Our research ships need deep-sea remotely operated vehicles for scientists to film, measure and sample the seabed.
Each vehicle works on the end of a ship's existing umbilical.

1. Supply two vehicles a year.
2. Work in seawater down to 3,000 m, for 1,000 hours under water a year between overhauls.
3. When stowed, measure no more than 3.6 m long, 2.2 m wide and 2.55 m high. Weigh no more than 4,000 kg in air without payload.
4. Use the ship's 26 mm armoured umbilical. It brings three-phase 3 kV at 60 Hz, up to 90 kVA, and single-mode fibres. The vehicle is also launched and recovered by it, with shock up to 2 g.
5. Carry 100 kg of tools and samples, weighed in water, and still float up if power is lost.
6. Make 2 knots ahead and 1 knot sideways, up and down.
7. Have two manipulator arms at the bow. Each reaches 1.4 m from its base pivot and lifts 68 kg, weighed in water, at full forward reach. Both can put samples into an open carrier that bears 1,000 N.
8. Send live colour television from very dark scenes. The main camera must come at least 0.5 m forward for close work, and pan and tilt through at least 150° each.
9. Light the work from at least 0.5 m outboard of each side of the vehicle, to limit glare from particles.
10. Carry sonar and a still camera, and report depth, altitude, heading and acoustic position. Provide 24 V connections for 20 visiting instruments.
11. If power or the control signal fails, stop propulsion and hold the arms where they are.

## Design

**What 3,000 m does to the layout**

The sea presses with 1,025 × 9.81 × 3,000 = 30 MPa. A sealed 60 × 60 × 5 frame tube would see p·b²/2t² = 30 × 50² / 50 = 1,500 MPa in its flat walls, so every tube is left open to flood. I divide the rest in two. Camera and computer electronics stay dry in round housings. Motors, valves and junction boxes are filled with oil, which compensators keep slightly above sea pressure, so their walls can be thin and flat.

Buoyancy comes next. A hollow 7075 cylinder with the camera housing's proportions, 216 mm outside and 188 inside, averages 0.68 g/cm³ before its ends. Syntactic foam is 0.53, so foam wins: 2,765 litres × (1.025 − 0.53) lifts 1,370 kg. It sits on top with the machinery below, which keeps the vehicle upright.

The frame is welded 6061-T6. A litre of aluminium needs 3.4 litres of foam to carry it and a litre of steel needs 14. Tubes and bars are sawn and plates laser-cut, which suits two frames a year without special tooling.

The float's skin is 4 mm ASA. Formed in one piece 700 mm deep, the sheet would stretch to less than half its thickness on average. I form only the top 150 mm, with 3° draft over a routed board tool, and weld flat or hot-bent panels below. Foam blocks are bonded inside, and ten M16 tie rods hold the float down.

**Hanging from the umbilical**

With payload, 3,730 kg at 2 g pulls 73 kN. The socket swings on a 40 mm pin between two plates, which sit between two cross rungs on two fore-and-aft spines. Taken as simply supported, each spine carries 3.5 kN m, or 4.7 if the gussets beside the lift plates bring the whole pull to one point of it. In a tube with a 5 mm wall even 3.5 kN m means 118 MPa, above the roughly 105 MPa yield of welded 6061. With a 10 mm wall, 4.7 kN m would still mean 97 MPa, so the spines are solid bars, which see 70 MPa. The shorter rungs would reach 82 MPa with a 5 mm wall. Theirs is 10 mm, and they see 50 MPa.

**Oil for movement**

The arms need oil at 21 MPa whatever drives the propellers, so electric thrusters would add a second drive system. I use six hydraulic ones. Each 40 cm³ motor gives 100 N m at 700 rpm, or 7.3 kW, and takes 28 l/min. If half that power reaches the jet, thrust is (2P√(ρA))^⅔ = (2 × 3,665 × √(1,025 × 0.20))^⅔ = 2.2 kN.

Four thrusters set at 45° would each give 0.71 of their thrust ahead, and two would crowd the arms. Instead two drive ahead, toed 20°. That costs 6% of thrust but lengthens the turning lever about the lift point from 0.70 to 0.91 m. Two lateral units sit one above the other between the lift posts, and two vertical ones draw through wells in the float. Twelve ducts and twelve propellers a year suit sand casting in A356, with machined seats. Two 6205 bearings carry each 316 shaft. With 2.2 kN of thrust along the shaft's axis and no side load, their calculated life is about 4,000 hours.

An 85 cm³ pump at 1,767 rpm delivers 150 l/min. At 95% mechanical efficiency it needs 55.3 kW, and the bought motor gives 55.9. Below 94% the flow limit must come down. Six thrusters could ask for 168 l/min, so the computer scales demands down. Four manifolds hold 28 valves: 23 in use and five for visiting tools.

**Arms that lift at full stretch**

At full reach the shoulder needs about 1.3 kN m, including my 300 N m allowance for the arm's weight in water. A helical rotary actuator of 340 N m in its own housing already weighs 8.4 kg, and one several times stronger would be far heavier. A cylinder on a crank weighs about 3 kg. One size serves azimuth, shoulder, elbow and wrist pitch: bore 42, rod 20, stroke 113, crank 65 mm, for 120° of swing.

The elbow settles the size, because it is fully open at full reach and its lever is then only 32 mm. A rated push of 24.7 kN gives 790 N m. The load needs 667 N × 0.95 m + 150 N m for forearm and hand = 784 N m. The shoulder is near mid-swing there, with a 65 mm lever and 1.6 kN m.

The 316 barrel is thinnest at its 47 mm mouth. It sees 135 MPa at working pressure and 160 MPa at the 25 MPa port relief, against about 205 MPa yield. Pins and rods are hardened and ground 420 stainless, and the arm's main links are 6061. Forearm roll uses a bought helical actuator with a 32 mm bore, so the hand's hoses pass through the joint. An orbital motor turns the hand without end.

**Seeing past the bow**

A fixed camera at the bow would be exposed on deck, so the camera head hangs from a carriage in two channels and slides 600 mm. Its cylinder runs at 1 MPa. At full pressure it would push 26 kN, and at 1 MPa it pushes 1.26 kN.

Pan and tilt each have an oil-filled module of the same design: a 0.42 N m motor, a 100:1 strain wave gear and a brake. At 70% efficiency it gives 29 N m. The worst load is on deck, where a camera of about 29 kg with its middle 55 mm ahead of the tilt axis needs 16 N m, or 32 in a 2 g lift, which the brake holds.

The main camera has three sensitive pickup tubes behind a conical acrylic window. Its 7075 barrel has a 14 mm wall and sees 249 MPa at the bore. At each barrel joint the O-ring lies outside the thread, so the thread stays dry.

Three of the six lamps ride on two 800 mm booms that fold across the bow; the other three are fixed at the bow. Current at 2 knots puts about 90 N m on a boom, against 340 N m from its actuator. A small rotator turns the lamps back to the work as the boom opens.

**Lines, assembly and service**

Hoses and cables are tied along the frame, with untied loops at the shoulders, booms, camera head and umbilical socket. The frame is welded and painted first. Machinery, thrusters, sensors, camera head, basket and arms follow, then the float, umbilical and booms, and last the hoses, oil and trim. Each arm leaves with four M12 screws once its lines are off. Each pod's electronics draw out aft on its end plate.

**Check against the brief**

- Volume: met in method. Tooling is limited to casting patterns, one forming tool, bending formers and drilling jigs.
- Depth: to be tested. Every dry housing and window needs a pressure test, above all the barrel joints, where two thinner rings share the load. Their stress must be worked out first.
- 1,000 hours: to be tested. The thruster bearings pass by calculation under axial thrust alone; side load on the propeller shortens their life, and seal life is unknown. Pits in the arms' rods would wear their seals faster.
- Size and mass: met, at about 3.25 m of 3.6 over the folded hands, 1,994 mm of 2,200 wide, 2,292 mm of 2,550 high and 3,630 kg of 4,000.
- Umbilical power: not yet shown in steady running. The motor takes 15 A or 78 kVA, and the transformer's 29.3 A at 120 V adds 3.5 kVA: 81.5 of 90 in all. The motor's maker must confirm its current, and the umbilical's loss must be added. The motor's starting current is to be tested. Switched straight on, it would draw about six times its running current, near 470 kVA, so with each vehicle I supply a frequency converter for the ship, rated 90 kVA with 3 kV in and out, that runs it up slowly. A sine filter on its output keeps voltage peaks in the long umbilical from harming the motor's and transformer's insulation.
- 2 g lift: missed, because the frame's strength is only partly worked out. The margin on yield is about 2.1 in the rungs, and about 1.5 in the spines with the whole pull at one point of each. I have not worked out the beams and posts beyond the spines. Before the frame is released for building, the whole path from lift plates to posts, spines included, must be worked out to the factor that lifting rules ask. The model doesn't have any changes that this may bring. A proof lift must follow.
- Payload and floating up: to be confirmed in a tank. I estimate 20 to 40 kg of spare lift with all 16 lead weights on. Removing twelve frees 103 kg. Trim must allow for samples collected during the dive.
- Speed: to be tested. Drag at 2 knots is about 2.5 kN, against 4.2 kN of static thrust ahead. The umbilical's drag must be added. At 1 knot sideways, up or down, a flat plate of its size drags about 1 kN, against 4.4 kN from each pair. Sideways, part of each lateral jet strikes the other duct.
- Arms: reach is met at 1.6 m against 1.4. Lifting 68 kg at full forward reach is to be tested, because the elbow's rated torque has almost no margin there and the structure needs a proof load. If forearm and hand need more than 150 N m, the elbow's cylinder must grow. Reaching down below the skids, the shoulder's lever falls to 33 mm, and 68 kg held far out there exceeds its rating, so a lower load must be set there.
- Carrier: both arms reach the basket's front part. The 1,000 N is to be tested. Its two 50 mm poles see 19 MPa with the load in the middle. If one pole took it all at a front corner it would see 62 MPa, where a 40 mm pole would see 120 MPa, above welded yield. The floor and the 5 mm post walls behind the poles need the same test.
- Camera movement: met, with 600 mm against 500, and 170° against 150° on each axis. Picture quality in the dark is to be tested.
- Lighting: met. The nearest boom lamp stands 0.62 m outboard, against 0.5.
- Sensors and instruments: all sensors are aboard, with 23 free connections for 20 instruments. Their current isn't shown: they share two supply leads, and the 24 V rail with the valves. The buyer must say what they draw, and the supply be sized for it.
- Failure: missed if only the signal fails, and to be tested for loss of power. Without current the valves centre, lock valves hold the arms, and the thrusters lose their oil. If only the signal fails, the valve boards must cut that current themselves, by a watchdog that isn't in the model yet. The wrist's orbital motor may creep by leakage and need a brake.

Two more points stay open. At 100 N m the keyed thruster shaft sees about 85 MPa in shear, against a yield near 118, so overload margin is small: it needs a stronger steel, such as duplex, and a fatigue sum at the keyway. And 420 stainless pits in seawater, so arm pins and rods need rinsing and regular inspection, and a more resistant steel or coating before release.

design.py (build123d, millimetres) builds the pieces and their assembly, and ends with product, the parts list, where each made piece names the folder of its shop programs. Its other words: bodies: what moves as one, the first standing still; joins: how the copies of a body hold; joints: a tree, each at 0 in the pose drawn; stops: copies that meet at the end of a range; loops: pins that close a linkage; couples: gears, screws, belts and cables; springs: their two ends; cables: drawn only; order: each copy with the way it comes from, and how far; show: about six seconds of the product at work; carries: the load of its use; yearly: how many are made in a year; spec: the ratings, loads, sizes and flows of such a product; drives: what moves each axis; tools: tool points with their payload; balances: it walks, flies, swims or balances; tolerances: datums, sizes and fits that matter, by piece. Part 1 of 8:

FILE: design.py
"""Deep-sea research ROV, 3,000 m class: frame, float, six thrusters, two arms, two light booms and a sliding camera head.

The bow points to -y, port is +x, and the skid lies on z = 0.
"""
import functools
import math
from collections import defaultdict, namedtuple
from contextlib import contextmanager

from build123d import *


X, Y, Z = Vector(1, 0, 0), Vector(0, 1, 0), Vector(0, 0, 1)
ON_BASE = (Align.CENTER, Align.CENTER, Align.MIN)
SIDES = {"port": 1, "starboard": -1}

ALU, SHEET_ALU, CAST_ALU, HARD_ALU = "aluminium 6061-T6", "aluminium 5052-H32", "aluminium A356", "aluminium 7075-T6"
STAINLESS, ACETAL = "stainless steel 316", "acetal (POM)"
PIN_STEEL = "stainless steel 420"
BLACK, YELLOW, BARE_STEEL = "#1c1c20 paint", "#f5c518 plastic", "stainless steel"
GREY_ANODISED, BLACK_ANODISED, OLIVE_ANODISED = "#c3c7c6 anodised aluminium", "#18181c anodised aluminium", "#56532b anodised aluminium"

# Metric fasteners, A4-80: coarse pitch, clearance hole, head diameter and key of ISO 4762, flats and heights of ISO 7040.
# Every thread without a lock nut is set with thread locker
PITCH = {3: 0.5, 4: 0.7, 5: 0.8, 6: 1, 8: 1.25, 10: 1.5, 12: 1.75, 16: 2}
CLEAR = {3: 3.4, 4: 4.5, 5: 5.5, 6: 6.6, 8: 9, 10: 11, 12: 13.5, 16: 17.5}
CAP_HEAD = {3: (5.5, 2.5), 4: (7, 3), 5: (8.5, 4), 6: (10, 5), 8: (13, 6), 10: (16, 8), 12: (18, 10)}
LOCK_NUT = {8: (13, 6.8, 9.2), 10: (16, 8.4, 11.4), 12: (18, 10.8, 14.4), 16: (24, 14.8, 19.6)}
RUN_FIT = 0.05  # off every pin, rod and spigot that slides into its bore
SEAT_FIT = 0.02  # off every bore that a bearing is pressed into (N7)
PIN_GRIP = 0.02  # off every hole that a dowel is pressed into
WASHERS = {6: (6.4, 12, 1.6), 8: (8.4, 16, 1.6), 12: (13, 24, 2.5), 16: (17, 30, 3)}  # ISO 7089
CORD, CORD_DEPTH, CORD_GROOVE = 2.5, 2, 3.15  # O-ring cord, and its groove's depth and width
RELIEF = 3  # width of the undercut behind a turned thread
BAND, BAND_PLAY = 1.55, 0.2  # a piston's guide strip: its thickness, and what its groove is wider; the piston is twice this under its bore
SPOT_FACE = (20, 1.5)  # for an M12 oil port in a round wall
PORT_DEPTH = 15  # of an M12 port's thread: a plug or fitting seats before it meets the tap's lead

# Frame: flooded, welded tube. Sections are (across, deep, wall).
POST, STRUT, STAY, BEAM, BRACE = (60, 60, 5), (50, 50, 5), (70, 50, 5), (50, 90, 5), (40, 40, 4)
LIFT_BEAM = (*BEAM[:2], 10)  # the two rungs that hold the lift plates
TUBE = POST[0]
DRAIN, DRAIN_FROM_END = 12, 90  # every tube floods and drains through two holes
HALF_WIDTH, STERN_Y, HEIGHT = 997, 1400, 2292
SIDE_X = 957  # skid rails and posts
RUNNER_X = 330
SKID_KNUCKLE_Y, SKID_NOSE_Y = -965, -1130
DECK_Z = 420
FENDER, FENDER_NOSE_Y, FENDER_END_X = (70, 120, 4), -1040, 420  # the deck's deep edge, which runs on round the bow posts
FENDER_X, UNDER_FENDER_Z = HALF_WIDTH - FENDER[0] / 2, DECK_Z - FENDER[1]
BOW_POST_Y, BOW_POST_TOP_Y = -915, -830
STERN_POST_Y = STERN_Y - TUBE / 2
DECK_BARS_Y = (BOW_POST_Y, -310, 330, 850, STERN_POST_Y)  # inner ones
SIDE_POSTS_Y = (BOW_POST_Y, -130, 530, STERN_POST_Y)
LOWER_BRACE_RUN, LOWER_BRACES_Y = 320, (-510, 800)
STERN_BRACE_Y = (890, 1290)
TOP_Z = 1560  # the float's seat
UNDER_TOP_Z = TOP_Z - BEAM[1]
TOP_RAIL_X = HALF_WIDTH - BEAM[0] / 2
TOP_KNUCKLE_Y, BOW_RAIL_END = -720, (845, -1525)
TOP_BEAMS_Y = (-400, 305, STERN_Y - BEAM[0] / 2)
BOW_BEAM_Y, BOW_BAR_Y = -1080, -1500
BOW_BAR_VENT, BOW_BAR_VENTS_X = 16, (-640, -420, 0, 420, 640)
SPINE_X = 190
PLATE, THIN_PLATE, THICK_PLATE = 12, 6, 15
MACHINERY_Z = DECK_Z + PLATE
PAD_Z = TUBE + PLATE
PAD_INNER_X = 345

# Guard: three struts a side carry the upper boom pivots and the top bar.
BOOM_PIVOT = (955, -1440)
HEAD_Z = HEIGHT - TUBE - PLATE
GUARD_STAY = ((965, -480), (965, -1160))
GUARD_STRUT = ((945, -900), (945, -1300))
GUARD_TIE = ((520, BOW_BEAM_Y), (790, -1375))
TOP_BAR_HALF = 920
CHEEK_X = 990

# Lift point, in the after end of the float's middle well: the vehicle hangs level from it with its payload
LIFT_Y, LIFT_HALF, LIFT_GAP, LIFT_PIN, LIFT_PIN_Z = 115, 85, 50, 40, 2040
LIFT_TAIL, LIFT_SPRING_PIN, LIFT_GUSSET_Z = 34, (4, 24, 28), 1975  # the spring pin: its size, and its place along the tail

# Basket
BASKET_HALF, BASKET_Y, BASKET_Z, BASKET_TUBE = 300, (-1700, -1140), (125, 400), (25, 25, 3)
BASKET_SHEET, MESH_HOLE, MESH_PITCH, BASKET_DRAIN = 2, 14, 40, 5
POLE, POLE_Z, POLE_END_Y = 50, 200, -1600
POLE_X = BASKET_HALF + POLE / 2
BASKET_BOLTS_Y = (sum(BASKET_Y) / 2, BASKET_Y[1] - BASKET_TUBE[0] / 2)

FLOAT_HALF, FLOAT_HEIGHT, FLOAT_SKIN = 935, 700, 4
FLOAT_STERN_Y, PANEL_JOINTS_Y = 1390, (-550, 300, 1150)
WING_TIP, RECESS = (830, -1330), (500, -1000)
FLOAT_CORNER, FLOAT_EDGE = 60, 45
COVER_DEPTH, COVER_DRAFT = 150, 3
PANEL_HEIGHT = FLOAT_HEIGHT - COVER_DEPTH
WELL_X, WELLS_Y, WELL, WELL_LIP = 540, -40, 450, 30
LIFT_WELL, LIFT_WELL_Y = (420, 450, 120), -5  # across, along, and its corners' radius
DISH_WIDTH, DISH_DEPTH, DISH_BACK_Y, DISH_Y, DISH_LIP = 530, 115, 380, (-460, 770), 25  # the umbilical lies down in it, fore or aft
FOAM_DENSITY, FOAM_LITRES, BOND_LINE = 0.53, 2765, 0.15  # g/cm3: it lifts 1,370 kg in the sea
TIE_ROD_X, TIE_RODS_Y, TIE_ROD_LENGTH, WASHER = 830, (-640, 1170), 730, 5
ROD_CUP, CUP_WALL, CUP_FLOOR, CUP_PLAY = (50, 35), 3, 5, 0.5  # each tie rod's upper nut is sunk in a cup: its hole's diameter and depth
ROD_LINER = (25, 3.5)  # a pipe, bonded in, keeps each tie rod's way open
LUG_REACH = HALF_WIDTH - BEAM[0] - TIE_ROD_X
LUG_Z, SHORT_REACH, INNER_ROD_X, STERN_ROD_Y = TOP_Z - THICK_PLATE, 35, 440, 925
INNER_TIE_RODS = ((INNER_ROD_X, TOP_BEAMS_Y[0] - BEAM[0] / 2 - SHORT_REACH), (INNER_ROD_X, TOP_BEAMS_Y[1] + BEAM[0] / 2 + SHORT_REACH), (SPINE_X + BEAM[0] / 2 + SHORT_REACH, STERN_ROD_Y))

# Thrusters: z runs from the motor to the outlet, from the duct's widest section; +x points at the bracket.
AXIAL_AT, TOE = (700, 860, 1150), 20
LATERAL_Y = sum(DECK_BARS_Y[1:3]) / 2  # between the lift posts, one above the other, so that each jet leaves through the open side
LATERAL_HALF = (DECK_BARS_Y[2] - DECK_BARS_Y[1] - TUBE) / 2
VERTICAL_Z = 1488
DUCT_OUTSIDE, DUCT_THROAT, DUCT_NOSE, DUCT_TAIL = 565, 505, -25, 115
HUB, HUB_HALF, HUB_FACE, HUB_BORE, HUB_PCD = 180, 22, -20, 90, 140
SPOKE, SPOKE_HALF = 18, 14
EAR_FACE, EAR_RADIUS, EAR_PITCH = -12, 322, 40
EAR_BOLTS = [tuple(Vector(polar(EAR_RADIUS, a)) + Vector(polar(way * EAR_PITCH / 2, a + 90)))[:2] for a in (45, -45) for way in (1, -1)]
BRACKET_REACH, BRACKET_HALF, BRACKET_TIP = 320, 275, 185
BRACKET_Z = (EAR_FACE - THICK_PLATE, EAR_FACE)
THRUSTER_RPM = 700  # at which the propeller takes the motor's rated 100 N m
PROPELLER, PROPELLER_PITCH, PROPELLER_HUB = 496, 380, (42, 112)
BLADE = ((30, 62, 18), (90, 105, 15), (160, 165, 11), (225, 200, 8), (262, 200, 7))  # radius, chord, thickness
SHAFT_BEARING, SHAFT_SEAL = (25, 52, 15), (25, 40, 7)  # 6205
SHAFT_BEARINGS_Z, SHAFT_SEALS_Z = (-29, -4), (20, 27)
CIRCLIP, CIRCLIP_GROOVE, CIRCLIP_Z = 1.75, (42.5, 1.85), SHAFT_SEALS_Z[1] + SHAFT_SEAL[2] + 0.1  # DIN 472 for a bore of 40
HOUSING_Z, MOTOR_FLANGE = (-41, 40), 14
PROPELLER_SEAT, KEY, KEY_Z, SHAFT_END, SHAFT_DRIVE = 20, (6, 56), 77, 154, 14

# Arms: x forward, z up, pins along y. Each cylinder swings a crank of the same size through the same angle.
ARM_AT = (800, -1140)
ARM_AXES = ("azimuth", "shoulder", "elbow", "forearm roll", "wrist pitch", "wrist roll", "jaw")
ARM_POSES = {"port": dict(azimuth=3, shoulder=1, elbow=1, wrist=4, roll=70), "starboard": dict(azimuth=0, shoulder=0, elbow=0, wrist=4, roll=110)}
# From the folded pose the hand would meet its own upper arm or the bow: these axes have their whole range once another has opened
UNFOLD_FIRST = {"elbow": ("shoulder", 15), "forearm roll": ("elbow", 45), "wrist pitch": ("elbow", 45)}
SWING, CRANK, ANCHOR = 120, 65, 285
CRANK_LEAD = 24  # the crank's angle from the anchor with the rod drawn in: the lever is then 32 or more at both ends of the swing
PIVOT_PIN, CRANK_PIN, ANCHOR_PIN = 20, 16, 25
BUSH = (PIVOT_PIN, 23, 11.5, 30, 1.5)  # bore, outside, length, flange, its thickness
EYE_BUSH, ANCHOR_BUSH = (CRANK_PIN, 18, 20), (ANCHOR_PIN, 28, 30)
ANCHOR_WASHER = (13, 37, 3)  # ISO 7093 M12
PIVOT_BOSS, CRANK_BOSS = 28, 18
BASE_HEIGHT, BASE_BACK, BASE_WALL_Y, AZIMUTH_RAM_Z = 165, -345, 32, 57
BASE_WALL_FRONT, BASE_CHEEK_Y, BASE_CHEEK_FRONT, BASE_HOLE = -85, -78, -135, 55  # the cheek closes the box on the cylinder's side
LINK_SHIM = 2  # peeled to suit the welded base
SET_SCREW_Y, PIN_GROOVE = 26, (1, 6.4)  # a set screw's tip stands in a groove of its pin: depth and width
SPACER = 34  # on the anchor pins, either side of a cylinder's tang
BASE_BOLTS = [(x, y) for x in (-315, -190) for y in (64, -64)]
SHOULDER = (90, 143)
UPPER_ARM, ARM_PLATE_Y = 610, 42
CHEEK_HALF = ARM_PLATE_Y - BUSH[4] - 0.1
ARM_WIDTH = 2 * (ARM_PLATE_Y + THICK_PLATE)
STANDOFFS = [(-40, z) for z in (150, UPPER_ARM / 2, UPPER_ARM - 150)]
FOREARM_OFFSET, DRUM_TOP = 140, 85  # from the elbow
DRUM, DRUM_LENGTH, DRUM_BORE, DRUM_MOUTH, DRUM_FLAT, DRUM_PCD, DRUM_CAP = 160, 240, 100, 104, 70, 140, 15
LUG_BOLTS = [(y, z) for y in (22, -22) for z in (58, -105)]
ROLL_RANGE, ROLL_BEARING, ROLL_SEAL, ROLL_DRIVE, ROLL_CASE, ROLL_BORE = 270, (80, 120, 16), (90, 110, 10), 42, (-10, -185), 32
DRUM_PORTS_Z = (-42, -190)  # oil comes into the bearing's room at the first; the second is the bleed
ROLL_NECK, DRUM_CAP_BORE = 50, 50
ROLL_LAND, COLLAR_SPIGOT = 40, 8  # O-ring lands of the actuator's shaft and of the collar
COLLAR_HEIGHT, FOREARM_TOP = 22, -270
FOREARM, FOREARM_LENGTH, FORK_GAP = (120, 15), 325, 92
WRIST_ANCHOR_LEAN = 3
YOKE_FACE, YOKE_SPIGOT, YOKE_BOLT_Z = 76, (84, 18), 28
SLOT_FLOOR = 51  # of the slot for the cylinder's eye, from the elbow or wrist pivot
WRIST, WRIST_LENGTH, WRIST_PCD = 105, 197, 92
WRIST_BEARING, WRIST_BEARINGS_Z, WRIST_SEAL, WRIST_MOTOR_END, WRIST_DRIVE = (60, 78, 10), (102, 160), (60, 72, 8), 93, 19
NOSE_RING, WRIST_PORTS_Z, WRIST_MOTOR_CASE = 8, (42, 60, 78), 82
JAW_BORE, JAW_FLOOR, JAW_MOUTH, JAW_PLUG, JAW_PCD, JAW_ROD, JAW_PISTON = 40, 170, 212, 12, 50, 16, 16
JAW_BAND, JAW_SEAL_Z = (2.5, 5), 11.5  # on the piston: where its guide strip starts and how wide it is, and its seal
FEED_LAND, FEED_NOSE, FEED_STEP_Z, FEED_HOLE = 18, 12, 139, 4  # the motor's shaft brings two oil ways into the jaw cylinder
FEED_SOCKET, FEED_MOUTH = 25, (19.2, 2)  # the hexagon's depth; its pilot bore, and the cone behind it that leads the larger seal in
FINGER_PIVOT, FINGER_LEVER, FINGER_LENGTH, FINGER_SWING, FINGER_PLATE = (30, 285), 20, 100, 20, 10
FINGER_TIE, FINGER_CROSSING, KNUCKLE_PLATE = (13, 36), 8, 12  # shut, each tip passes the hand's axis by the crossing
JAW_LINK, CROSSHEAD_PIN, JAW_WEB, JAW_DOWELS = 26, (10, 26), 12, (32, 55)  # the dowels' lengths in the narrow and the wide jaw

# Arm cylinder, 21 MPa: z runs from the anchor pin
RAM_BORE, RAM_OUTSIDE, RAM_ROD, RAM_CLOSED, RAM_STROKE = 42, 55, 20, 227, 113
RAM_EYE, RAM_EYE_WIDTH, RAM_EYE_BASE, RAM_SLOT = 17, 24, 26, 25
RAM_TANG, RAM_TANG_WIDTH = 19.5, 33
RAM_NECK, RAM_BARREL_Z, RAM_SPIGOT, RAM_PLUG, RAM_PISTON, RAM_FLANGE = 18, 32, 2, 18, 22, 13
RAM_BAND, RAM_SEAL_Z, RAM_ROD_SEAL_Z, RAM_WIPER_Z = (2, 8), 13.6, 3, -10
RAM_FLATS, RAM_PORT, RAM_PASSAGE = 50, (8, 1), (3, 16)  # the passage's size and its distance from the axis
RAM_PROBE, PROBE_THREAD, PROBE_BORE, PROBE_LEAD = (7, 116), (10, 1), (12, 120), (4, 23, 40)  # its lead's hole: size, height and angle
RAM_MOUTH, RAM_THREAD, RAM_STUD = (47, 7), (45, 1.5), (14, 1.5, 16.8)
RAM_BARREL = RAM_SPIGOT + RAM_PISTON + RAM_STROKE + RAM_PLUG
OIL_PRESSURE = 21
RAM_PUSH, RAM_PULL = ([round(OIL_PRESSURE * math.pi / 4 * area * share, -2) for share in (0.85, 1)] for area in (RAM_BORE ** 2, RAM_BORE ** 2 - RAM_ROD ** 2))  # rated and peak, N
JAW_FORCE = [round(OIL_PRESSURE * math.pi / 4 * (JAW_BORE ** 2 - JAW_ROD ** 2 - FEED_NOSE ** 2) * share, -2) for share in (0.85, 1)]  # closing

# Camera slide, under the top frame
SLIDE_TRAVEL, SLIDE_RAIL, SLIDE_RAIL_Y = 600, (120, 50, 8), (-1635, -640)
HEAD_Y, TILT_Z = -800, 900
RAIL_BACK_X = SPINE_X + BEAM[0] / 2
RAIL_Z = UNDER_TOP_Z - SLIDE_RAIL[0] / 2
CARRIAGE_Z, CARRIAGE_HALF, CARRIAGE_LENGTH, CARRIAGE_SHEET = 1322, 140, 260, 10
PAD_BOLTS_Y, PAD_PLAY = (-90, 0, 90), 0.8
PAD_SHIM, PAD_SHIMS = 1, 2  # behind each pad; more or fewer suit the rails as welded
SLIDE_BORE, SLIDE_ROD, SLIDE_PRESSURE = 40, 25, 1  # MPa, behind its reducing valve
SLIDE_FORCE = [round(SLIDE_PRESSURE * math.pi / 4 * area, -1) for area in (SLIDE_BORE ** 2 - SLIDE_ROD ** 2, SLIDE_BORE ** 2)]  # in and out, N
SLIDE_RAM_Z, SLIDE_RAM_Y, SLIDE_FEET_Y = 1420, (-895, -175), (-850, TOP_BEAMS_Y[0])
PUSH_PLATE_Y = HEAD_Y - CARRIAGE_LENGTH / 2 + 10
NOSE_Y, NOSE_Z, NOSE_SHEET = (-1660, -1340), (1335, 1490), 3
NOSE_SCREWS_Y = (-1600, -1380)

# Pan and tilt modules, oil-filled: z runs from the output face to the end cap
MODULE, MODULE_SPIGOT, MODULE_PCD, MOUNT_PCD, PAN_TILT_RANGE = 120, 96, 108, 70, 170
HUB_FLANGE, HUB_SEAL, HUB_BEARING, HUB_BEARINGS_Z = 12, (55, 70, 8), (50, 65, 7), (25, 44)
WAVE_RATIO, WAVE_RING, WAVE_RING_PCD, WAVE_CUP, WAVE_BOSS_PCD = 100, (85, 10), 75, 63, 30
WAVE_BOSS_Z, WAVE_RING_Z, WAVE_HUB_Z = 55, 77.5, 92
GEAR_CASE_END, MOTOR_CASE_END, MODULE_LENGTH = 104, 165, 195
ROTOR_BEARING, ROTOR_BEARINGS_Z = (12, 28, 8), (WAVE_HUB_Z, 110)
STATOR, STATOR_Z, ROTOR_BORE = (50, 14), 128, 26
BRAKE, BRAKE_PCD, CAP_FLOOR, CAP_SINK = (56, 24), 66, 179, 11
COLUMN = 80
TILT_FACE_X, HANGER_SHEET, CRADLE_SHEET, CRADLE_DROP = 65, 12, 10, 85
CRADLE_FAR_X, CRADLE_HALF, CRADLE_RINGS_Y = -157, 110, (-90, 90)

# Split clamps that carry the round housings
CLAMP, CLAMP_RIM, CLAMP_FOOT, CLAMP_SLIT = 15, 12, 17, 3

# Main camera: z runs from its front. The housing is two barrels
CAMERA, CAMERA_LENGTH, CAMERA_FRONT = 216, 639, 375
Housing = namedtuple("Housing", "outside land thread bore")
CAMERA_HOUSING, HOUSING_PITCH, SPIGOT = Housing(CAMERA, 204, 200, 188), 2, (9, 24)  # the spigot's O-ring land and whole length
SOCKET_DEPTH = SPIGOT[1] + RELIEF
SPANNER_HOLE, CAMERA_SPANNER, CAMERA_VENT, CAMERA_SOCKET = (8, 10), 150, (0, -50), (0, 50)  # in the end plate
WINDOW, WINDOW_Z = (201, 98, 56), 12
WINDOW_SEAT_END, BARREL_LENGTH = 100, 260
BEZEL_THREAD, WINDOW_RING_BORE = (206, 2), 176
BOARD, BOARD_ROUND, BOARD_PCD, BOARD_COUNT, BOARD_GAP = 1.6, 170, 150, 5, 20
CAMERA_PLUGS = {"supply": (-16, -70), "video in": (-66, 22), "video out": (66, 22)}  # pin 1 of each
CAMERA_CARDS = ("Fibre card", "Video card", "Scan card", "Tube supply card", "Camera board")  # from the end plate forward
OPTICS_SHEET, PRISM_LENGTH, TUBE_PCD = 5, 65, 130
GROMMET = (12, 18, 19.5, 24, 2)  # bore, the plate's hole, barb, flange, its thickness
LENS_CAP = (6, 85)
TILT_UP = 48  # degrees; the rest of the range looks down, and back under the bow
COLOUR_CAMERA, COLOUR_LENGTH, COLOUR_FRONT = 140, 400, 190

# Light booms: x runs from the post along the arm
BOOM_LENGTH, BOOM_RANGE, BOOM_ARM_Z, BOOM_POST_Z, BOOM_BRACE_AT = 800, 180, 2160, (1598, 2196), (485, 1650)
ROTATOR_STATION, ROTATOR_BEHIND, ROTATOR_RANGE, LAMP_BAR = 750, 67, 180, 8  # it keeps the lamps on the work as the boom opens
LAMP_STATIONS, LAMP_DROP = (-90, 90, 250), 70  # outboard of the rotator's axis, and below its flange
STROBE_AT, STROBE, STROBE_BACK = (335, 45, 1935), 136, 65  # its bracket on the starboard brace: along, behind and high
ROTATOR, ROTATOR_FLANGE, ROTATOR_PCD = (76, 87), (44, 21), 30
BOOM_COLLAR, BOOM_DISC, BOOM_DRIVE = 45, 84, (80, 230, 32)  # the actuator's body, length and hexagon
BOOM_DRIVE_BOLTS = [(i * 32, j * 40) for i in (1, -1) for j in (1, -1)]

# Lamps, gauges and sensors
LAMP, LAMP_FRONT, LAMP_BACK = 130, 110, 90
HALOGEN, HALOGEN_FRONT, HALOGEN_BACK = 70, 60, 75
YOKE_SHEET, YOKE_WIDTH = 5, 40
YOKE, SMALL_YOKE = (66, 110), (40, 60)  # half the width inside, and the drop to the trunnions
GAUGE, GAUGES_X, GAUGE_Z = 63, range(475, 756, 70), 1470
LEDGE_X, LEDGE_Y, LEDGE_Z, LEDGE_LAMPS_X = (425, 800), (-1525, -1405), 1418, (500, 770)
SHELF_HALF, SONAR_AT, RESPONDER_AT, BEACON_AT = 470, (-90, -1170), (340, -1175), (290, -1340)
STAND_PCD = 60  # four M6 hold every upright unit
STERN_SHELF_Y, AFT_CAMERA_AT, DEPTH_SENSOR_AT, ALTIMETER_AT = 1220, (-70, 1290), (95, 1285), (400, 940)
TRIM_FLOAT = (96, 84, 250)  # diameter, across its flats, length

POWER_Z, MOTOR_FACE_Y, MOTOR, MOTOR_LENGTH, MOTOR_FEET = MACHINERY_Z + 210, 720, 380, 660, (159, (210, 510))
BELL, BELL_LENGTH, BELL_PCD, BELL_SPIGOTS = 270, 130, (240, 160), (200, 125)  # at the motor, at the pump
PUMP_LENGTH, COUPLING = 240, (90, 42, 32)
BELL_NECK, BELL_PORTS_Z, BELL_PORTS_Y, BELL_SPOT_FACE = 190, 106, 13, 4
TRANSFORMER, TRANSFORMER_Y, TRANSFORMER_FEET = (480, 420, 280), 70, (110, 170)  # it hangs under the deck, clear of the thrusters' jets
POWER_SLOT_Y = 250  # where its 3 kV leads pass the deck
LAMP_DRIVER, LAMP_DRIVER_Y, LAMP_DRIVER_FEET = (460, 300, 200), -660, (150, 100)
BOX, BOX_WALL, BOX_HEIGHT, LID, GASKET = (240, 130), 16, 70, 12, 2
GASKET_SQUEEZE = 0.4
PACK, PACK_HEIGHT, PACK_POCKET, VALVE_PITCH, VALVE_THREAD = (340, 130), 180, 90, 41, (22, 1.5)
VALVE_COIL = (37, 32)  # each valve has two, one above the other
LOCK_VALVE, LOCK_BOLTS_Z = (38, 40, 92), (12, 84)  # across, out from the manifold's face, and high
VALVE_STEPS = ((18, 27.5), (17, 47), (16, 61.5), (15, 83))  # the cavity narrows behind each port, so that no seal passes a port's edge
OIL_PORT, GALLERY_PORT, GALLERY, GALLERY_OFFSET = (12, 1.5), (22, 1.5), 18, 15
VALVE_WAYS = {"T": 16, "A": 33, "P": 50, "B": 67}  # the height at which each meets a valve's nose
BOX_FEET = [(111, 40), (-111, -40)]
ARM_PACK_AT, THRUSTER_PACK_AT = (620, -470), (410, 670)
BOXES_AT = {"port box": (620, -450), "middle box": (0, -450), "starboard box": (-620, -450)}
BOW_DECK_PORTS = ((820, -700), (420, -700))
CONNECTOR, CONNECTOR_PINS, PLUG_LENGTH, BOX_SOCKETS_X = (16, 1.5), 12, 55, (-70, 0, 70)
POD_HOUSING, POD_AT, POD_NOSE, POD_END, POD_CLAMPS_Y = Housing(170, 158, 154, 142), (815, 470), 60, 20, (600, 1000)
TRAY, TRAY_SHEET, TRAY_DROP, BAY_PITCH, BAY_HOLES = (110, 515), 5, 30, 160, (44, 65)
TRAY_SADDLE, UPPER_BOARD_GAP, POD_SPANNER, POD_VENT = 20, 30, 136, (44, 46)
VALVE_BOARD = (100, 150)
VALVE_PLUGS = {"supply": (-52, 42), "bus": (-52, -42), "near coils": (-BAY_HOLES[1], 0), "far coils": (BAY_HOLES[1], 0)}
TRAY_UNITS = {"Power supply": (148, 76, 62), "Computer": (96, 90, 66), "Servo drive": (116, 80, 32), "Valve board": (150, 90, BOARD_GAP + BOARD)}
POD_UNITS = {"port": ("Power supply", "Computer", "Servo drive"), "starboard": ("Valve board",) * 3}
COMPENSATOR, COMPENSATOR_BORE, COMPENSATOR_LENGTH, COMPENSATOR_THREAD, COMPENSATOR_MOUTH = 140, 120, 260, (124, 2), 128
COMPENSATOR_HEAD, COMPENSATOR_PLUG, COMPENSATOR_PISTON, COMPENSATOR_STROKE = 30, 24, 30, 55  # the stroke each way
COMPENSATOR_SPRING = dict(wire=7.5, outer=116, active_coils=4, free_length=210, fitted_length=127)
SPRING_BOSS = 84  # on the piston, inside the spring
COMPENSATORS_AT = [(-x, y) for x in (370, 570) for y in (1100, 1280)]
RESERVOIR_AT, FILTERS_AT = (480, 1160), ((610, 480), (610, 700))
DRAIN_CIRCLE, DRAIN_ANGLES = 210, {"port": 340, "pump": 270, "starboard": 200}  # the drain ports in the reservoir's underside
RELIEF_VALVE_AT, GYRO_AT, TANK_COMPENSATOR_AT = (270, 960), (600, 590), (-600, 590)
RELIEF_VALVE, GYRO, TANK_COMPENSATOR = (80, 150), (140, 200), (200, 300)
LONG_COMPENSATOR, RACK_Y, RACK_X, RACK_Z, RACK_POSTS_Y = (140, 500), 390, -560, (605, 775), (470, 822)  # two lie under the starboard axial thruster, each in two bands
SCIENCE_BOX, SCIENCE_BOX_AT, SCIENCE_BOX_BOLTS = (340, 540, 140), (610, 1130), (110, (70, 210))  # hung under the slide's beam; x and z of its middle
CTD, CTD_AT = (80, 560), (-800, 410)
ANODES_AT = [(side * x, y) for side in (1, -1) for x, y in ((260, 770), (700, 1190))]
# Trim: with hoses, oil and all 16 lead weights it weighs 3,610 kg and displaces 3,650, so it rises without power. Each weight taken off leaves
# 8.6 kg for the dive's tools and samples, 180 kg with none; those on the bow deck go first, since the basket is forward
TRIM_WEIGHTS_AT = [(side * 290, y) for side in (1, -1) for y in (-520, -640)]
TRIM_STACKS_AT, TRIM_STACK = [(side * x, 980) for side in (1, -1) for x in (550, 700)], 3  # under the stern deck


# ---------------------------------------------------------------- modelling features

PIECES = {}  # the parts list
FEATURES = []  # what the piece in hand has been given so far: the shop's programs are written from these


def listed(name, **entry):
    """Enters a piece in the parts list, and keeps its features and threads when it is built."""
    PIECES[name] = entry

    def register(make):
        @functools.wraps(make)
        def build():
            FEATURES.clear()
            part = make()
            build.title, build.entry, build.features = name, entry, list(FEATURES)
            if threads := [f["thread"] for f in FEATURES if "thread" in f]:
                entry["threads"] = threads
            return part
        return build
    return register


def made(name, material, finish, **more):
    return listed(name, folder=name.lower().replace(" ", "_"), material=material, finish=finish, **more)


def bought(name, sold_as, material, finish, grams, **more):
    return listed(name, bought=sold_as, material=material, finish=finish, grams=grams, **more)


def seat(origin, z=Z, x=None):
    return Plane(Vector(origin), x_dir=x, z_dir=Vector(z)).location


def point(frame, *local):
    return (frame * Pos(*local)).position


def heading(frame, local):
    return point(frame, local) - frame.position


def mirrored(vector, side):
    v = Vector(vector)
    return Vector(side * v.X, v.Y, v.Z)


def on_side(place, side, thickness=None):
    """The same piece on the other side: a tube is rolled over, a plate of that thickness is turned over."""
    if side > 0:
        return place
    x, z = mirrored(heading(place, X), -1), mirrored(heading(place, Z), -1)
    origin = mirrored(place.position, -1)
    return seat(origin + z * thickness, -z, x) if thickness else seat(origin, z, x)


def polar(radius, degrees):
    return radius * math.cos(math.radians(degrees)), radius * math.sin(math.radians(degrees))


def spots(points, along):
    """Places for holes or screws, each with the way into the work."""
    return [(Vector(p), Vector(along)) for p in points]


def flat_spots(points, z, way):
    return spots([(x, y, z) for x, y in points], Z * way)


def circle_of(pcd, count, start=0):
    return [polar(pcd / 2, start + 360 * k / count) for k in range(count)]


def corners(half_x, half_y):
    return [(i * half_x, j * half_y) for i in (1, -1) for j in (1, -1)]


def radial(diameter, z, count, start=0):
    return [(Vector(x, y, z), -Vector(x, y, 0).normalized()) for x, y in circle_of(diameter, count, start)]


def sink(places, diameter, depth):
    with Locations(*[Plane(at, z_dir=along).location for at, along in places]):
        Cylinder(diameter / 2, depth, align=ON_BASE, mode=Mode.SUBTRACT)


def drill(places, diameter, depth, blind=False, ream=False):
    sink(places, diameter, depth)
    FEATURES.extend(dict(kind="hole", at=at, along=along, d=diameter, depth=depth, blind=blind, ream=ream) for at, along in places)


def lead_in(places, diameter):
    """A 90 degree countersink at the mouth of a hole that a seal goes into."""
    with Locations(*[Plane(at, z_dir=along).location for at, along in places]):
        Cone(diameter / 2 + 0.5, diameter / 2 - 0.5, 1, align=ON_BASE, mode=Mode.SUBTRACT)
    FEATURES.extend(dict(kind="hole", at=at, along=along, d=diameter - 1, depth=1, blind=True, ream=False, countersink=diameter + 1) for at, along in places)


def counterbore(places, diameter, depth):
    sink(places, diameter, depth)
    FEATURES.extend(dict(kind="hole", at=at, along=along, d=diameter, depth=depth, blind=True, ream=False, flat=True) for at, along in places)


def tap(places, size, depth, blind=False, pitch=None):
    """Tapped holes. A blind one is drilled two pitches deeper than its thread."""
    pitch = pitch or PITCH[size]
    core = round((size - pitch) * 20) / 20
    sink(places, size, depth)
    if blind:
        sink(places, core, depth + 2 * pitch)
    for at, along in places:
        thread = {"male": False, "d": size, "pitch": pitch, "from": tuple(at), "to": tuple(at + along * depth)}
        FEATURES.append(dict(kind="hole", at=at, along=along, d=core, depth=depth, blind=blind, ream=False, thread=thread))


def spot_faced(places):
    """The places of oil ports on the floors of their spot faces."""
    return [(at + along * SPOT_FACE[1], along) for at, along in places]


def oil_ports(places, hole=None, reach=None):
    """Ports in a round wall: a spot face for the fitting's seal, the thread and, in a thick wall, a drilling on from it."""
    counterbore(places, *SPOT_FACE)
    tap(spot_faced(places), OIL_PORT[0], PORT_DEPTH, blind=True, pitch=OIL_PORT[1])
    if hole:
        drill(spot_faced(places), hole, reach)


def turn(*outline, edge=0.5):
    """Revolves an outline of (diameter, z) about Z. Its square outside corners get a lead-in chamfer."""
    points = [Vector(d / 2, z) for d, z in outline]
    sense = sum(a.cross(b).Z for a, b in zip(points, points[1:] + points[:1]))
    profile = []
    for before, here, after in zip(points[-1:] + points, points, points[1:] + points[:1]):
        a, b = here - before, after - here
        size = min(edge, 0.4 * a.length, 0.4 * b.length)
        if size and here.X > 0 and abs(a.dot(b)) < 1e-6 and a.cross(b).Z * sense > 0:
            profile += [here - a.normalized() * size, here + b.normalized() * size]
        else:
            profile.append(here)
    with BuildSketch(Plane.XZ) as half:
        Polygon(*(profile if sense > 0 else profile[::-1]), align=None)
    revolve(half.sketch.faces(), axis=Axis.Z)
    FEATURES.append(dict(kind="turned", profile=[(p.X, p.Y) for p in profile]))


def sleeve(bore, outside, length, z=0, edge=0.5):
    turn((bore, z), (outside, z), (outside, z + length), (bore, z + length), edge=edge)


def groove(face, root, z, width):
    """A groove from the diameter of a face to that of its root: outside if the root is the smaller."""
    low, high = sorted((root / 2, face / 2 + math.copysign(0.5, face - root)))
    with BuildSketch(Plane.XZ) as half:
        Polygon((low, z), (high, z), (high, z + width), (low, z + width), align=None)
    revolve(half.sketch.faces(), axis=Axis.Z, mode=Mode.SUBTRACT)
    FEATURES.append(dict(kind="groove", face=face, root=root, z=z, width=width))


def seal_groove(bore, middle):
    groove(bore, bore - 2 * CORD_DEPTH, middle - CORD_GROOVE / 2, CORD_GROOVE)


def rod_groove(rod, middle):
    groove(rod, rod + 2 * CORD_DEPTH, middle - CORD_GROOVE / 2, CORD_GROOVE)


def band_groove(bore, z, width):
    groove(bore, bore - 2 * BAND, z, width + BAND_PLAY)


def thread(size, pitch, start, end, male=True, relief=True):
    """A turned thread about Z that is entered at start. Its undercut lies just short of end."""
    way = math.copysign(1, end - start)
    if relief:
        end -= way * RELIEF
        groove(size if male else size - 2 * pitch, size - 1.6 * pitch if male else size + 0.4, min(end, end + way * RELIEF), RELIEF)
    FEATURES.append(dict(kind="thread", thread={"male": male, "d": size, "pitch": pitch, "from": (0, 0, start), "to": (0, 0, end)}))


def hexagon(flats, start, end, mode=Mode.ADD):
    """A hexagon about Z: a drive shaft's end or, taken away, its broached socket."""
    with BuildSketch(Plane.XY.offset(start)) as section:
        RegularPolygon(flats / 2, 6, major_radius=False)
    extrude(section.sketch, amount=end - start, mode=mode)
    FEATURES.append(dict(kind="broached", section={"type": "hex", "af": flats}, start=start, end=end))


def key_socket(flats, z, way, depth):
    """A hexagon socket in an end face, by which a pin is held while its nut is turned."""
    drill(flat_spots([(0, 0)], z, way), flats, depth + 4, blind=True)
    hexagon(flats, *sorted((z, z + way * depth)), Mode.SUBTRACT)


def plate(blank, thickness):
    extrude(blank.sketch, amount=thickness, dir=Z)
    FEATURES.append(dict(kind="plate", blank=blank.sketch, thickness=thickness))


def polygon(*points, radius=0):
    """A closed outline in the sketch in hand, counter-clockwise whichever way it is given."""
    sense = sum(a[0] * b[1] - a[1] * b[0] for a, b in zip(points, points[1:] + points[:1]))
    with BuildSketch() as outline:
        Polygon(*(points if sense > 0 else points[::-1]), align=None)
        if radius:
            fillet(outline.vertices(), radius)
    add(outline.sketch)


def openings(points, diameter):
    with Locations(*points):
        Circle(diameter / 2, mode=Mode.SUBTRACT)


def fold(base, legs, thickness, radius, width):
    """A bent plate. legs: (x of the leg's inner face, its outline as (height, y)); each rises from the base through a bend of that width."""
    extrude(base.sketch, amount=thickness, dir=Z)
    for inner, leg in legs:
        way = math.copysign(1, inner)
        root = inner - way * radius
        with BuildSketch(Plane.YZ.offset(root)) as section:
            Rectangle(width, thickness, align=(Align.CENTER, Align.MIN))
        revolve(section.sketch.faces(), axis=Axis((root, 0, thickness + radius), Y * -way), revolution_arc=90)
        extrude(Plane((inner, 0, 0), x_dir=Z, z_dir=-X) * leg.sketch, amount=thickness, dir=X * way)
    FEATURES.append(dict(kind="folded", base=base.sketch, legs=[(inner, leg.sketch) for inner, leg in legs], thickness=thickness, radius=radius, width=width))


# ---------------------------------------------------------------- standard parts

def make_cap_screw(size, length):
    head, key = CAP_HEAD[size]
    with BuildPart() as screw:
        turn((0, -length), (size, -length), (size, 0), (head, 0), (head, size), (0, size), edge=0)
        hexagon(key, 0.45 * size, size, Mode.SUBTRACT)
    return screw.part


def make_set_screw(size, length):
    with BuildPart() as screw:
        turn((0, -length), (size, -length), (size, 0), (0, 0), edge=0.5)
        hexagon(size / 2, -size / 2, 0, Mode.SUBTRACT)
    return screw.part


def make_lock_nut(size):
    flats, height, overall = LOCK_NUT[size]
    with BuildPart() as nut:
        hexagon(flats, 0, height)
        Cylinder(0.46 * flats, overall, align=ON_BASE)
        Hole(size / 2)
    return nut.part


def make_washer(bore, outside, thickness):
    with BuildPart() as ring:
        sleeve(bore, outside, thickness, edge=0)
    return ring.part


def make_o_ring(bore):
    with BuildPart() as ring:
        Torus((bore + CORD) / 2, CORD / 2)
    return ring.part


def make_cap_seal(running, root):
    """A moving seal or wiper between the face that it runs on and its groove's root, about z = 0."""
    half, lip = CORD / 2, running + math.copysign(1.6, root - running)
    with BuildPart() as ring:
        turn((root, -half), (lip, -half), (running, -half / 2), (running, half / 2), (lip, half), (root, half), edge=0)
    return ring.part


def make_guide_band(bore, width):
    with BuildPart() as band:
        sleeve(bore - 2 * BAND, bore - RUN_FIT, width, BAND_PLAY / 2, edge=0)
        Box(bore, 1.5, 3 * width, align=(Align.MIN, Align.CENTER, Align.CENTER), mode=Mode.SUBTRACT)
    return band.part


def make_dowel(diameter, length):
    with BuildPart() as pin:
        turn((0, 0), (diameter, 0), (diameter, length), (0, length))
    return pin.part


def make_bearing_ring(bore, outside, width, outer):
    """One ring of a rolling bearing; the balls go with the outer."""
    split = bore + 0.32 * (outside - bore)
    with BuildPart() as ring:
        if outer:
            lip = outside - 0.3 * (outside - bore)
            turn((lip, 0), (outside, 0), (outside, width), (lip, width), (lip, width - 0.3), (split + 0.2, width - 0.3), (split + 0.2, 0.3), (lip, 0.3), edge=0.4)
        else:
            sleeve(bore, split, width, edge=0.4)
    return ring.part


def make_lip_seal(bore, outside, width):
    wall = (outside - bore) / 4
    with BuildPart() as seal:
        turn((bore + wall, 0), (outside, 0), (outside, width), (outside - wall, width), (outside - wall, 2), (bore + 1.6 * wall, 2), (bore + 1.6 * wall, width - 1), (bore, width - 1), (bore, width - 2), edge=0)
    return seal.part


# ---------------------------------------------------------------- frame

Member = namedtuple("Member", "section length mitres place")


def member(section, a, b, across, start=None, end=None):
    """A tube from a to b. start and end: the normals of its cuts, where they aren't square."""
    a, b = Vector(a), Vector(b)
    z = (b - a).normalized()
    x = (across - z * across.dot(z)).normalized()
    mitres = [0 if n is None else round(-math.degrees(math.atan(n.dot(x) / n.dot(z))), 3) for n in (start, end)]
    return Member(section, round((b - a).length, 3), mitres, seat(a, z, x))


def leaning(section, foot, top, low, high):
    """A tube between two level faces."""
    run = Vector(top) - Vector(foot)
    return member(section, (*foot, low), (*top, high), run, Z, Z)


def bow_rail_x(y):
    return TOP_RAIL_X + (BOW_RAIL_END[0] - TOP_RAIL_X) * (y - TOP_KNUCKLE_Y) / (BOW_RAIL_END[1] - TOP_KNUCKLE_Y)


def bow_post_y(z):
    return BOW_POST_Y + (BOW_POST_TOP_Y - BOW_POST_Y) * (z - DECK_Z) / (UNDER_TOP_Z - DECK_Z)


def between_bow_rails(section, y, z):
    half = bow_rail_x(y) - BEAM[0] / 2 / BOW_RAIL_NORMAL.X
    return member(section, (-half, y, z), (half, y, z), Y, mirrored(BOW_RAIL_NORMAL, -1), BOW_RAIL_NORMAL)


def spine(front, back):
    return member(BEAM, (SPINE_X, front + BEAM[0] / 2, BEAM_Z), (SPINE_X, back - BEAM[0] / 2, BEAM_Z), X)


def thruster_beam_end(x):
    centre = point(AXIAL_THRUSTER, 0, 0, EAR_FACE - THICK_PLATE / 2)
    return x, centre.Y + (x - centre.X) * math.tan(math.radians(TOE)), BEAM_Z


SKID_Z, DECK_BAR_Z, BEAM_Z = TUBE / 2, DECK_Z - TUBE / 2, TOP_Z - BEAM[1] / 2
INSIDE_X, TOP_INSIDE_X = SIDE_X - TUBE / 2, HALF_WIDTH - BEAM[0]
SKID_NOSE_X = SIDE_X + SKID_NOSE_Y - SKID_KNUCKLE_Y
BEVEL = Vector(1, 1, 0).normalized()
BOW_RAIL_WAY = (Vector(TOP_RAIL_X, TOP_KNUCKLE_Y) - Vector(BOW_RAIL_END)).normalized()
BOW_RAIL_NORMAL = BOW_RAIL_WAY.cross(Z)
AXIAL_THRUSTER = Plane(AXIAL_AT, x_dir=Z, z_dir=(*polar(1, 90 + TOE), 0)).location
BOOM_ARM_UNDER = BOOM_ARM_Z - STRUT[1] / 2
BASKET_IN = BASKET_HALF - BASKET_TUBE[0]
SKID_RAIL = member(POST, (SIDE_X, SKID_KNUCKLE_Y, SKID_Z), (SIDE_X, STERN_Y, SKID_Z), X, BEVEL + Y)
SKID_BEVEL = member(POST, (SKID_NOSE_X, SKID_NOSE_Y, SKID_Z), (SIDE_X, SKID_KNUCKLE_Y, SKID_Z), X, BEVEL + X, BEVEL + Y)
SKID_NOSE = member(POST, (RUNNER_X + TUBE / 2, SKID_NOSE_Y, SKID_Z), (SKID_NOSE_X, SKID_NOSE_Y, SKID_Z), Y, None, BEVEL + X)
SKID_RUNNER = member(POST, (RUNNER_X, SKID_NOSE_Y - TUBE / 2, SKID_Z), (RUNNER_X, STERN_Y - TUBE, SKID_Z), X)
OUTER_RUNG = member(POST, (RUNNER_X + TUBE / 2, 0, SKID_Z), (INSIDE_X, 0, SKID_Z), Y)
INNER_RUNG = member(POST, (TUBE / 2 - RUNNER_X, 0, SKID_Z), (RUNNER_X - TUBE / 2, 0, SKID_Z), Y)
CROSS_BAR = member(POST, (-INSIDE_X, 0, 0), (INSIDE_X, 0, 0), Z)
FENDER_Z, FENDER_NOSE_X = DECK_Z - FENDER[1] / 2, FENDER_X + FENDER_NOSE_Y - SKID_KNUCKLE_Y
DECK_RAIL = member(FENDER, (FENDER_X, SKID_KNUCKLE_Y, FENDER_Z), (FENDER_X, STERN_Y, FENDER_Z), X, BEVEL + Y)
DECK_BEVEL = member(FENDER, (FENDER_NOSE_X, FENDER_NOSE_Y, FENDER_Z), (FENDER_X, SKID_KNUCKLE_Y, FENDER_Z), X, BEVEL + X, BEVEL + Y)
DECK_NOSE = member(FENDER, (FENDER_END_X, FENDER_NOSE_Y, FENDER_Z), (FENDER_NOSE_X, FENDER_NOSE_Y, FENDER_Z), Y, None, BEVEL + X)
SIDE_POST = member(POST, (0, 0, TUBE), (0, 0, UNDER_FENDER_Z), Y)
LOWER_POST = member(POST, (0, 0, TUBE), (0, 0, DECK_Z - TUBE), Y)
LOWER_BRACE = leaning(STRUT, (0, 0), (0, LOWER_BRACE_RUN), TUBE, UNDER_FENDER_Z)
BOW_POST = leaning(POST, (SIDE_X, BOW_POST_Y), (SIDE_X, BOW_POST_TOP_Y), DECK_Z, UNDER_TOP_Z)
STERN_POST = member(POST, (SIDE_X, STERN_POST_Y, DECK_Z), (SIDE_X, STERN_POST_Y, UNDER_TOP_Z), Y)
STERN_BRACE = leaning(STRUT, (SIDE_X, STERN_BRACE_Y[0]), (SIDE_X, STERN_BRACE_Y[1]), DECK_Z, UNDER_TOP_Z)
LIFT_POST = member(POST, (SPINE_X, 0, MACHINERY_Z), (SPINE_X, 0, UNDER_TOP_Z), Y)
TOP_RAIL = member(BEAM, (TOP_RAIL_X, TOP_KNUCKLE_Y, BEAM_Z), (TOP_RAIL_X, STERN_Y, BEAM_Z), X, BOW_RAIL_WAY + Y)
BOW_RAIL = member(BEAM, (*BOW_RAIL_END, BEAM_Z), (TOP_RAIL_X, TOP_KNUCKLE_Y, BEAM_Z), X, None, BOW_RAIL_WAY + Y)
TOP_BEAM = member(BEAM, (-TOP_INSIDE_X, 0, BEAM_Z), (TOP_INSIDE_X, 0, BEAM_Z), Y)
BOW_BEAM = between_bow_rails(BEAM, BOW_BEAM_Y, BEAM_Z)
BOW_BAR = between_bow_rails(STRUT, BOW_BAR_Y, TOP_Z - STRUT[1] / 2)
NOSE_SPINE, BOW_SPINE = spine(BOW_BAR_Y, BOW_BEAM_Y), spine(BOW_BEAM_Y, TOP_BEAMS_Y[0])
LIFT_SPINE, STERN_SPINE = spine(*TOP_BEAMS_Y[:2]), spine(*TOP_BEAMS_Y[1:])
SPINE_RUNG = member(BEAM, (BEAM[0] / 2 - SPINE_X, 0, BEAM_Z), (SPINE_X - BEAM[0] / 2, 0, BEAM_Z), Y)
THRUSTER_BEAM = member(BEAM, thruster_beam_end(SPINE_X + BEAM[0] / 2), thruster_beam_end(TOP_INSIDE_X), Y, X, X)
STAY_TUBE, STRUT_TUBE = leaning(STAY, *GUARD_STAY, TOP_Z, HEAD_Z), leaning(STRUT, *GUARD_STRUT, TOP_Z, HEAD_Z)
TIE_TUBE = leaning(BRACE, *GUARD_TIE, TOP_Z, HEAD_Z)
TOP_BAR = member(POST, (-TOP_BAR_HALF, BOOM_PIVOT[1], HEIGHT - TUBE / 2), (TOP_BAR_HALF, BOOM_PIVOT[1], HEIGHT - TUBE / 2), Y)
BOOM_POST = member(POST, (0, 0, BOOM_POST_Z[0]), (0, 0, BOOM_POST_Z[1]), X)
BOOM_ARM = member(STRUT, (TUBE / 2, 0, BOOM_ARM_Z), (BOOM_LENGTH, 0, BOOM_ARM_Z), Y)
BOOM_BRACE = member(BRACE, (TUBE / 2, 0, BOOM_BRACE_AT[1]), (BOOM_BRACE_AT[0], 0, BOOM_ARM_UNDER), X, X, Z)
BASKET_RAIL = member(BASKET_TUBE, (0, BASKET_Y[0], 0), (0, BASKET_Y[1], 0), X)
BASKET_BAR = member(BASKET_TUBE, (-BASKET_IN, 0, 0), (BASKET_IN, 0, 0), Y)
BASKET_RIB = member(BASKET_TUBE, (0, 0, BASKET_Z[0] + BASKET_TUBE[0]), (0, 0, BASKET_Z[1] - BASKET_TUBE[0]), Y)


def cross_holes(tube, stations):
    return spots([(0, tube.section[1] / 2, z) for z in stations], -Y)

def sawn(tube, bolts=(), bolt=10, drain=DRAIN, sunk=False):
    """A length of box tube with its mitres, its two drain holes, and bolt holes at these stations. A sunk bolt's head passes the near wall."""
    across, deep, wall = tube.section
    lean = [math.tan(math.radians(m)) * across for m in tube.mitres]
    with BuildPart() as length:
        with BuildSketch(Plane.XY.offset(-2 * across)):
            RectangleRounded(across, deep, wall)
            Rectangle(across - 2 * wall, deep - 2 * wall, mode=Mode.SUBTRACT)
        extrude(amount=tube.length + 4 * across)
        with BuildSketch(Plane.XZ):
            polygon((-across, -lean[0]), (across, lean[0]), (across, tube.length + lean[1]), (-across, tube.length - lean[1]))
        extrude(amount=deep, both=True, mode=Mode.INTERSECT)
        FEATURES.append(dict(kind="sawn", section={"type": "box", "w": across, "h": deep, "wall": wall, "r": wall}, length=tube.length, mitres=tube.mitres))
        if drain:
            drill(cross_holes(tube, (DRAIN_FROM_END, tube.length - DRAIN_FROM_END)), drain, deep)
        if bolts:
            drill(cross_holes(tube, bolts), CLEAR[bolt], deep)
        if sunk:
            drill(cross_holes(tube, bolts), CAP_HEAD[bolt][0] + 2, wall)
    return length.part


def welded(name, material=ALU):
    return made(name, material, BLACK)


@welded("Skid rail")
def make_skid_rail():
    return sawn(SKID_RAIL)


@welded("Skid bevel")
def make_skid_bevel():
    return sawn(SKID_BEVEL)


@welded("Skid nose")
def make_skid_nose():
    return sawn(SKID_NOSE)


@welded("Skid runner")
def make_skid_runner():
    return sawn(SKID_RUNNER)


@welded("Outer rung")
def make_outer_rung():
    return sawn(OUTER_RUNG)


@welded("Inner rung")
def make_inner_rung():
    return sawn(INNER_RUNG)


@welded("Cross bar")
def make_cross_bar():
    return sawn(CROSS_BAR)


@welded("Deck rail")
def make_deck_rail():
    return sawn(DECK_RAIL)


@welded("Deck bevel")
def make_deck_bevel():
    return sawn(DECK_BEVEL, drain=None)  # it floods through the rail and the nose


@welded("Deck nose")
def make_deck_nose():
    return sawn(DECK_NOSE)


@welded("Corner plate")
def make_corner_plate():
    """Closes the deck between the bow's cross bar and the fender."""
    edge, back = INSIDE_X - 12, BOW_POST_Y - 5
    with BuildPart() as corner:
        with BuildSketch() as blank:
            polygon((FENDER_END_X, back), (edge, back), (edge, FENDER_NOSE_Y + edge - FENDER_NOSE_X), (FENDER_NOSE_X, FENDER_NOSE_Y), (FENDER_END_X, FENDER_NOSE_Y), radius=10)
        plate(blank, THIN_PLATE)
    return corner.part


@welded("Side post")
def make_side_post():
    return sawn(SIDE_POST)


@welded("Lower post")
def make_lower_post():
    return sawn(LOWER_POST)


@welded("Lower brace")
def make_lower_brace():
    return sawn(LOWER_BRACE)


@welded("Bow post")
def make_bow_post():
    return sawn(BOW_POST)


@welded("Stern post")
def make_stern_post():
    return sawn(STERN_POST)


@welded("Stern brace")
def make_stern_brace():
    return sawn(STERN_BRACE)


@welded("Lift post")
def make_lift_post():
    return sawn(LIFT_POST)


@welded("Top rail")
def make_top_rail():
    return sawn(TOP_RAIL)


@welded("Bow rail")
def make_bow_rail():
    return sawn(BOW_RAIL)


@welded("Top beam")
def make_top_beam():
    return sawn(TOP_BEAM)


@welded("Slide beam")
def make_slide_beam():
    return sawn(TOP_BEAM, bolts=[TOP_BEAM.length / 2], sunk=True)


@welded("Bow beam")
def make_bow_beam():
    return sawn(BOW_BEAM)


@welded("Bow bar")
def make_bow_bar():
    tube, (across, _, wall) = sawn(BOW_BAR), STRUT
    with BuildPart() as bar:
        add(tube)
        drill(spots([(-across / 2, 0, BOW_BAR.length / 2 + x) for x in BOW_BAR_VENTS_X], X), BOW_BAR_VENT, wall)
    return bar.part


@welded("Nose spine")
def make_nose_spine():
    return sawn(NOSE_SPINE)


@welded("Bow spine")
def make_bow_spine():
    return sawn(BOW_SPINE)


@welded("Lift spine")
def make_lift_spine():
    """A solid bar: the vehicle hangs by two of them."""
    with BuildPart() as bar:
        Box(*BEAM[:2], LIFT_SPINE.length, align=ON_BASE)
    return bar.part


@welded("Stern spine")
def make_stern_spine():
    return sawn(STERN_SPINE)


@welded("Slide rung")
def make_slide_rung():
    return sawn(SPINE_RUNG, bolts=[SPINE_RUNG.length / 2], sunk=True)


@welded("Lift rung")
def make_lift_rung():
    return sawn(SPINE_RUNG._replace(section=LIFT_BEAM))


@welded("Thruster beam")
def make_thruster_beam():
    return sawn(THRUSTER_BEAM)


@welded("Guard stay")
def make_guard_stay():
    return sawn(STAY_TUBE)


@welded("Guard strut")
def make_guard_strut():
    return sawn(STRUT_TUBE)


@welded("Guard tie")
def make_guard_tie():
    return sawn(TIE_TUBE, bolts=[TIE_TUBE.length / 2], bolt=16)


@welded("Crush sleeve")
def make_crush_sleeve():
    """Keeps an M10 bolt from crushing the tube that it passes."""
    with BuildPart() as spacer:
        sleeve(CLEAR[10], CLEAR[16] - 0.2, BRACE[1], z=-BRACE[1] / 2, edge=0.3)
    return spacer.part


@welded("Top bar")
def make_top_bar():
    return sawn(TOP_BAR)


@welded("Boom post")
def make_boom_post():
    return sawn(BOOM_POST)


@welded("Boom arm")
def make_boom_arm():
    return sawn(BOOM_ARM)


@welded("Boom brace")
def make_boom_brace():
    return sawn(BOOM_BRACE)


@welded("Basket rail")
def make_basket_rail():
    return sawn(BASKET_RAIL, drain=BASKET_DRAIN)


@welded("Basket bar")
def make_basket_bar():
    return sawn(BASKET_BAR, drain=BASKET_DRAIN)


@welded("Basket rib")
def make_basket_rib():
    return sawn(BASKET_RIB, bolts=[POLE_Z - BASKET_Z[0] - BASKET_TUBE[0]], bolt=8, drain=BASKET_DRAIN)


def deck_plate(front, back, windows):
    """windows: (x, y, width, length), each with its like on the other side"""
    edge = INSIDE_X - 12
    with BuildPart() as deck:
        with BuildSketch() as blank:
            polygon((-edge, front), (edge, front), (edge, back), (-edge, back), radius=10)
            for x, y, width, length in windows:
                with Locations(*{(x, y), (-x, y)}):
                    RectangleRounded(width, length, 30, mode=Mode.SUBTRACT)
            for diameter, points in deck_holes():
                if inside := [(x, y) for x, y in points if front < y < back]:
                    openings(inside, diameter)
        plate(blank, PLATE)
    return deck.part


@welded("Machinery deck")
def make_machinery_deck():
    """The vertical thrusters' wash passes through its windows."""
    return deck_plate(DECK_BARS_Y[1] - TUBE / 4, DECK_BARS_Y[3] - 5, [(WELL_X + 30, 0, 620, 540), (0, POWER_SLOT_Y, 130, 64), (0, 560, 140, 180)])


@welded("Stern deck")
def make_stern_deck():
    return deck_plate(DECK_BARS_Y[3] + 5, STERN_POST_Y, [(810, 1220, 140, 180), (0, 1080, 140, 180)])


@welded("Bow deck")
def make_bow_deck():
    back = DECK_BARS_Y[1] - TUBE / 4 - 5
    with BuildPart() as deck:
        with BuildSketch() as blank:
            polygon((12 - INSIDE_X, BOW_POST_Y), (INSIDE_X - 12, BOW_POST_Y), (INSIDE_X - 12, back), (12 - INSIDE_X, back), radius=10)
            openings([(side * x, y) for side in SIDES.values() for x, y in BOW_DECK_PORTS], 90)
            openings([p for at in BOXES_AT.values() for p in around(at, BOX_FEET)] + TRIM_WEIGHTS_AT + around((0, LAMP_DRIVER_Y), corners(*LAMP_DRIVER_FEET)), CLEAR[10])
        plate(blank, THIN_PLATE)
    return deck.part


@welded("Arm pad")
def make_arm_pad():
    """Takes the arm's base either way up, and its valve pack behind it."""
    with BuildPart() as pad:
        with BuildSketch() as blank:
            polygon((PAD_INNER_X + 35, SKID_NOSE_Y - 15), (ARM_AT[0] + 10, SKID_NOSE_Y - 15), (ARM_AT[0] + 45, SKID_NOSE_Y + 20), (ARM_AT[0] + 45, -1050), (INSIDE_X - 15, -980),
                    (INSIDE_X - 15, DECK_BARS_Y[1]), (PAD_INNER_X + 35, DECK_BARS_Y[1]), radius=10)
            with Locations((540, -1020)):
                RectangleRounded(240, 110, 30, mode=Mode.SUBTRACT)
            with Locations((810, -530)):
                RectangleRounded(120, 340, 30, mode=Mode.SUBTRACT)
            openings([(ARM_PACK_AT[0] + way * v, ARM_PACK_AT[1] + u) for u, v in BOX_FEET for way in (1, -1)], CLEAR[10])
        plate(blank, PLATE)
        tap(flat_spots([(ARM_AT[0] + y, ARM_AT[1] - x) for x, y in BASE_BOLTS], PLATE, -1), 12, PLATE)
    return pad.part


def gusset(corner, along_beam, along_post):
    """A hollow-sided gusset between two tubes."""
    corner, a, b = Vector(corner), Vector(along_beam), Vector(along_post)
    lip_a, lip_b = a + (b - corner).normalized() * 12, b + (a - corner).normalized() * 12
    with BuildPart() as web:
        with BuildSketch() as blank:
            with BuildLine():
                Polyline(lip_a, a, corner, b, lip_b)
                ThreePointArc(lip_b, (lip_a + lip_b) * 0.3 + corner * 0.4, lip_a)
            make_face()
        plate(blank, PLATE)
    return web.part


def bow_post_gusset(way, z, reach, drop):
    face = way * TUBE / 2 / heading(BOW_POST.place, Z).Z
    return gusset((bow_post_y(z) + face, z), (bow_post_y(z) + face + way * reach, z), (bow_post_y(z + drop) + face, z + drop))
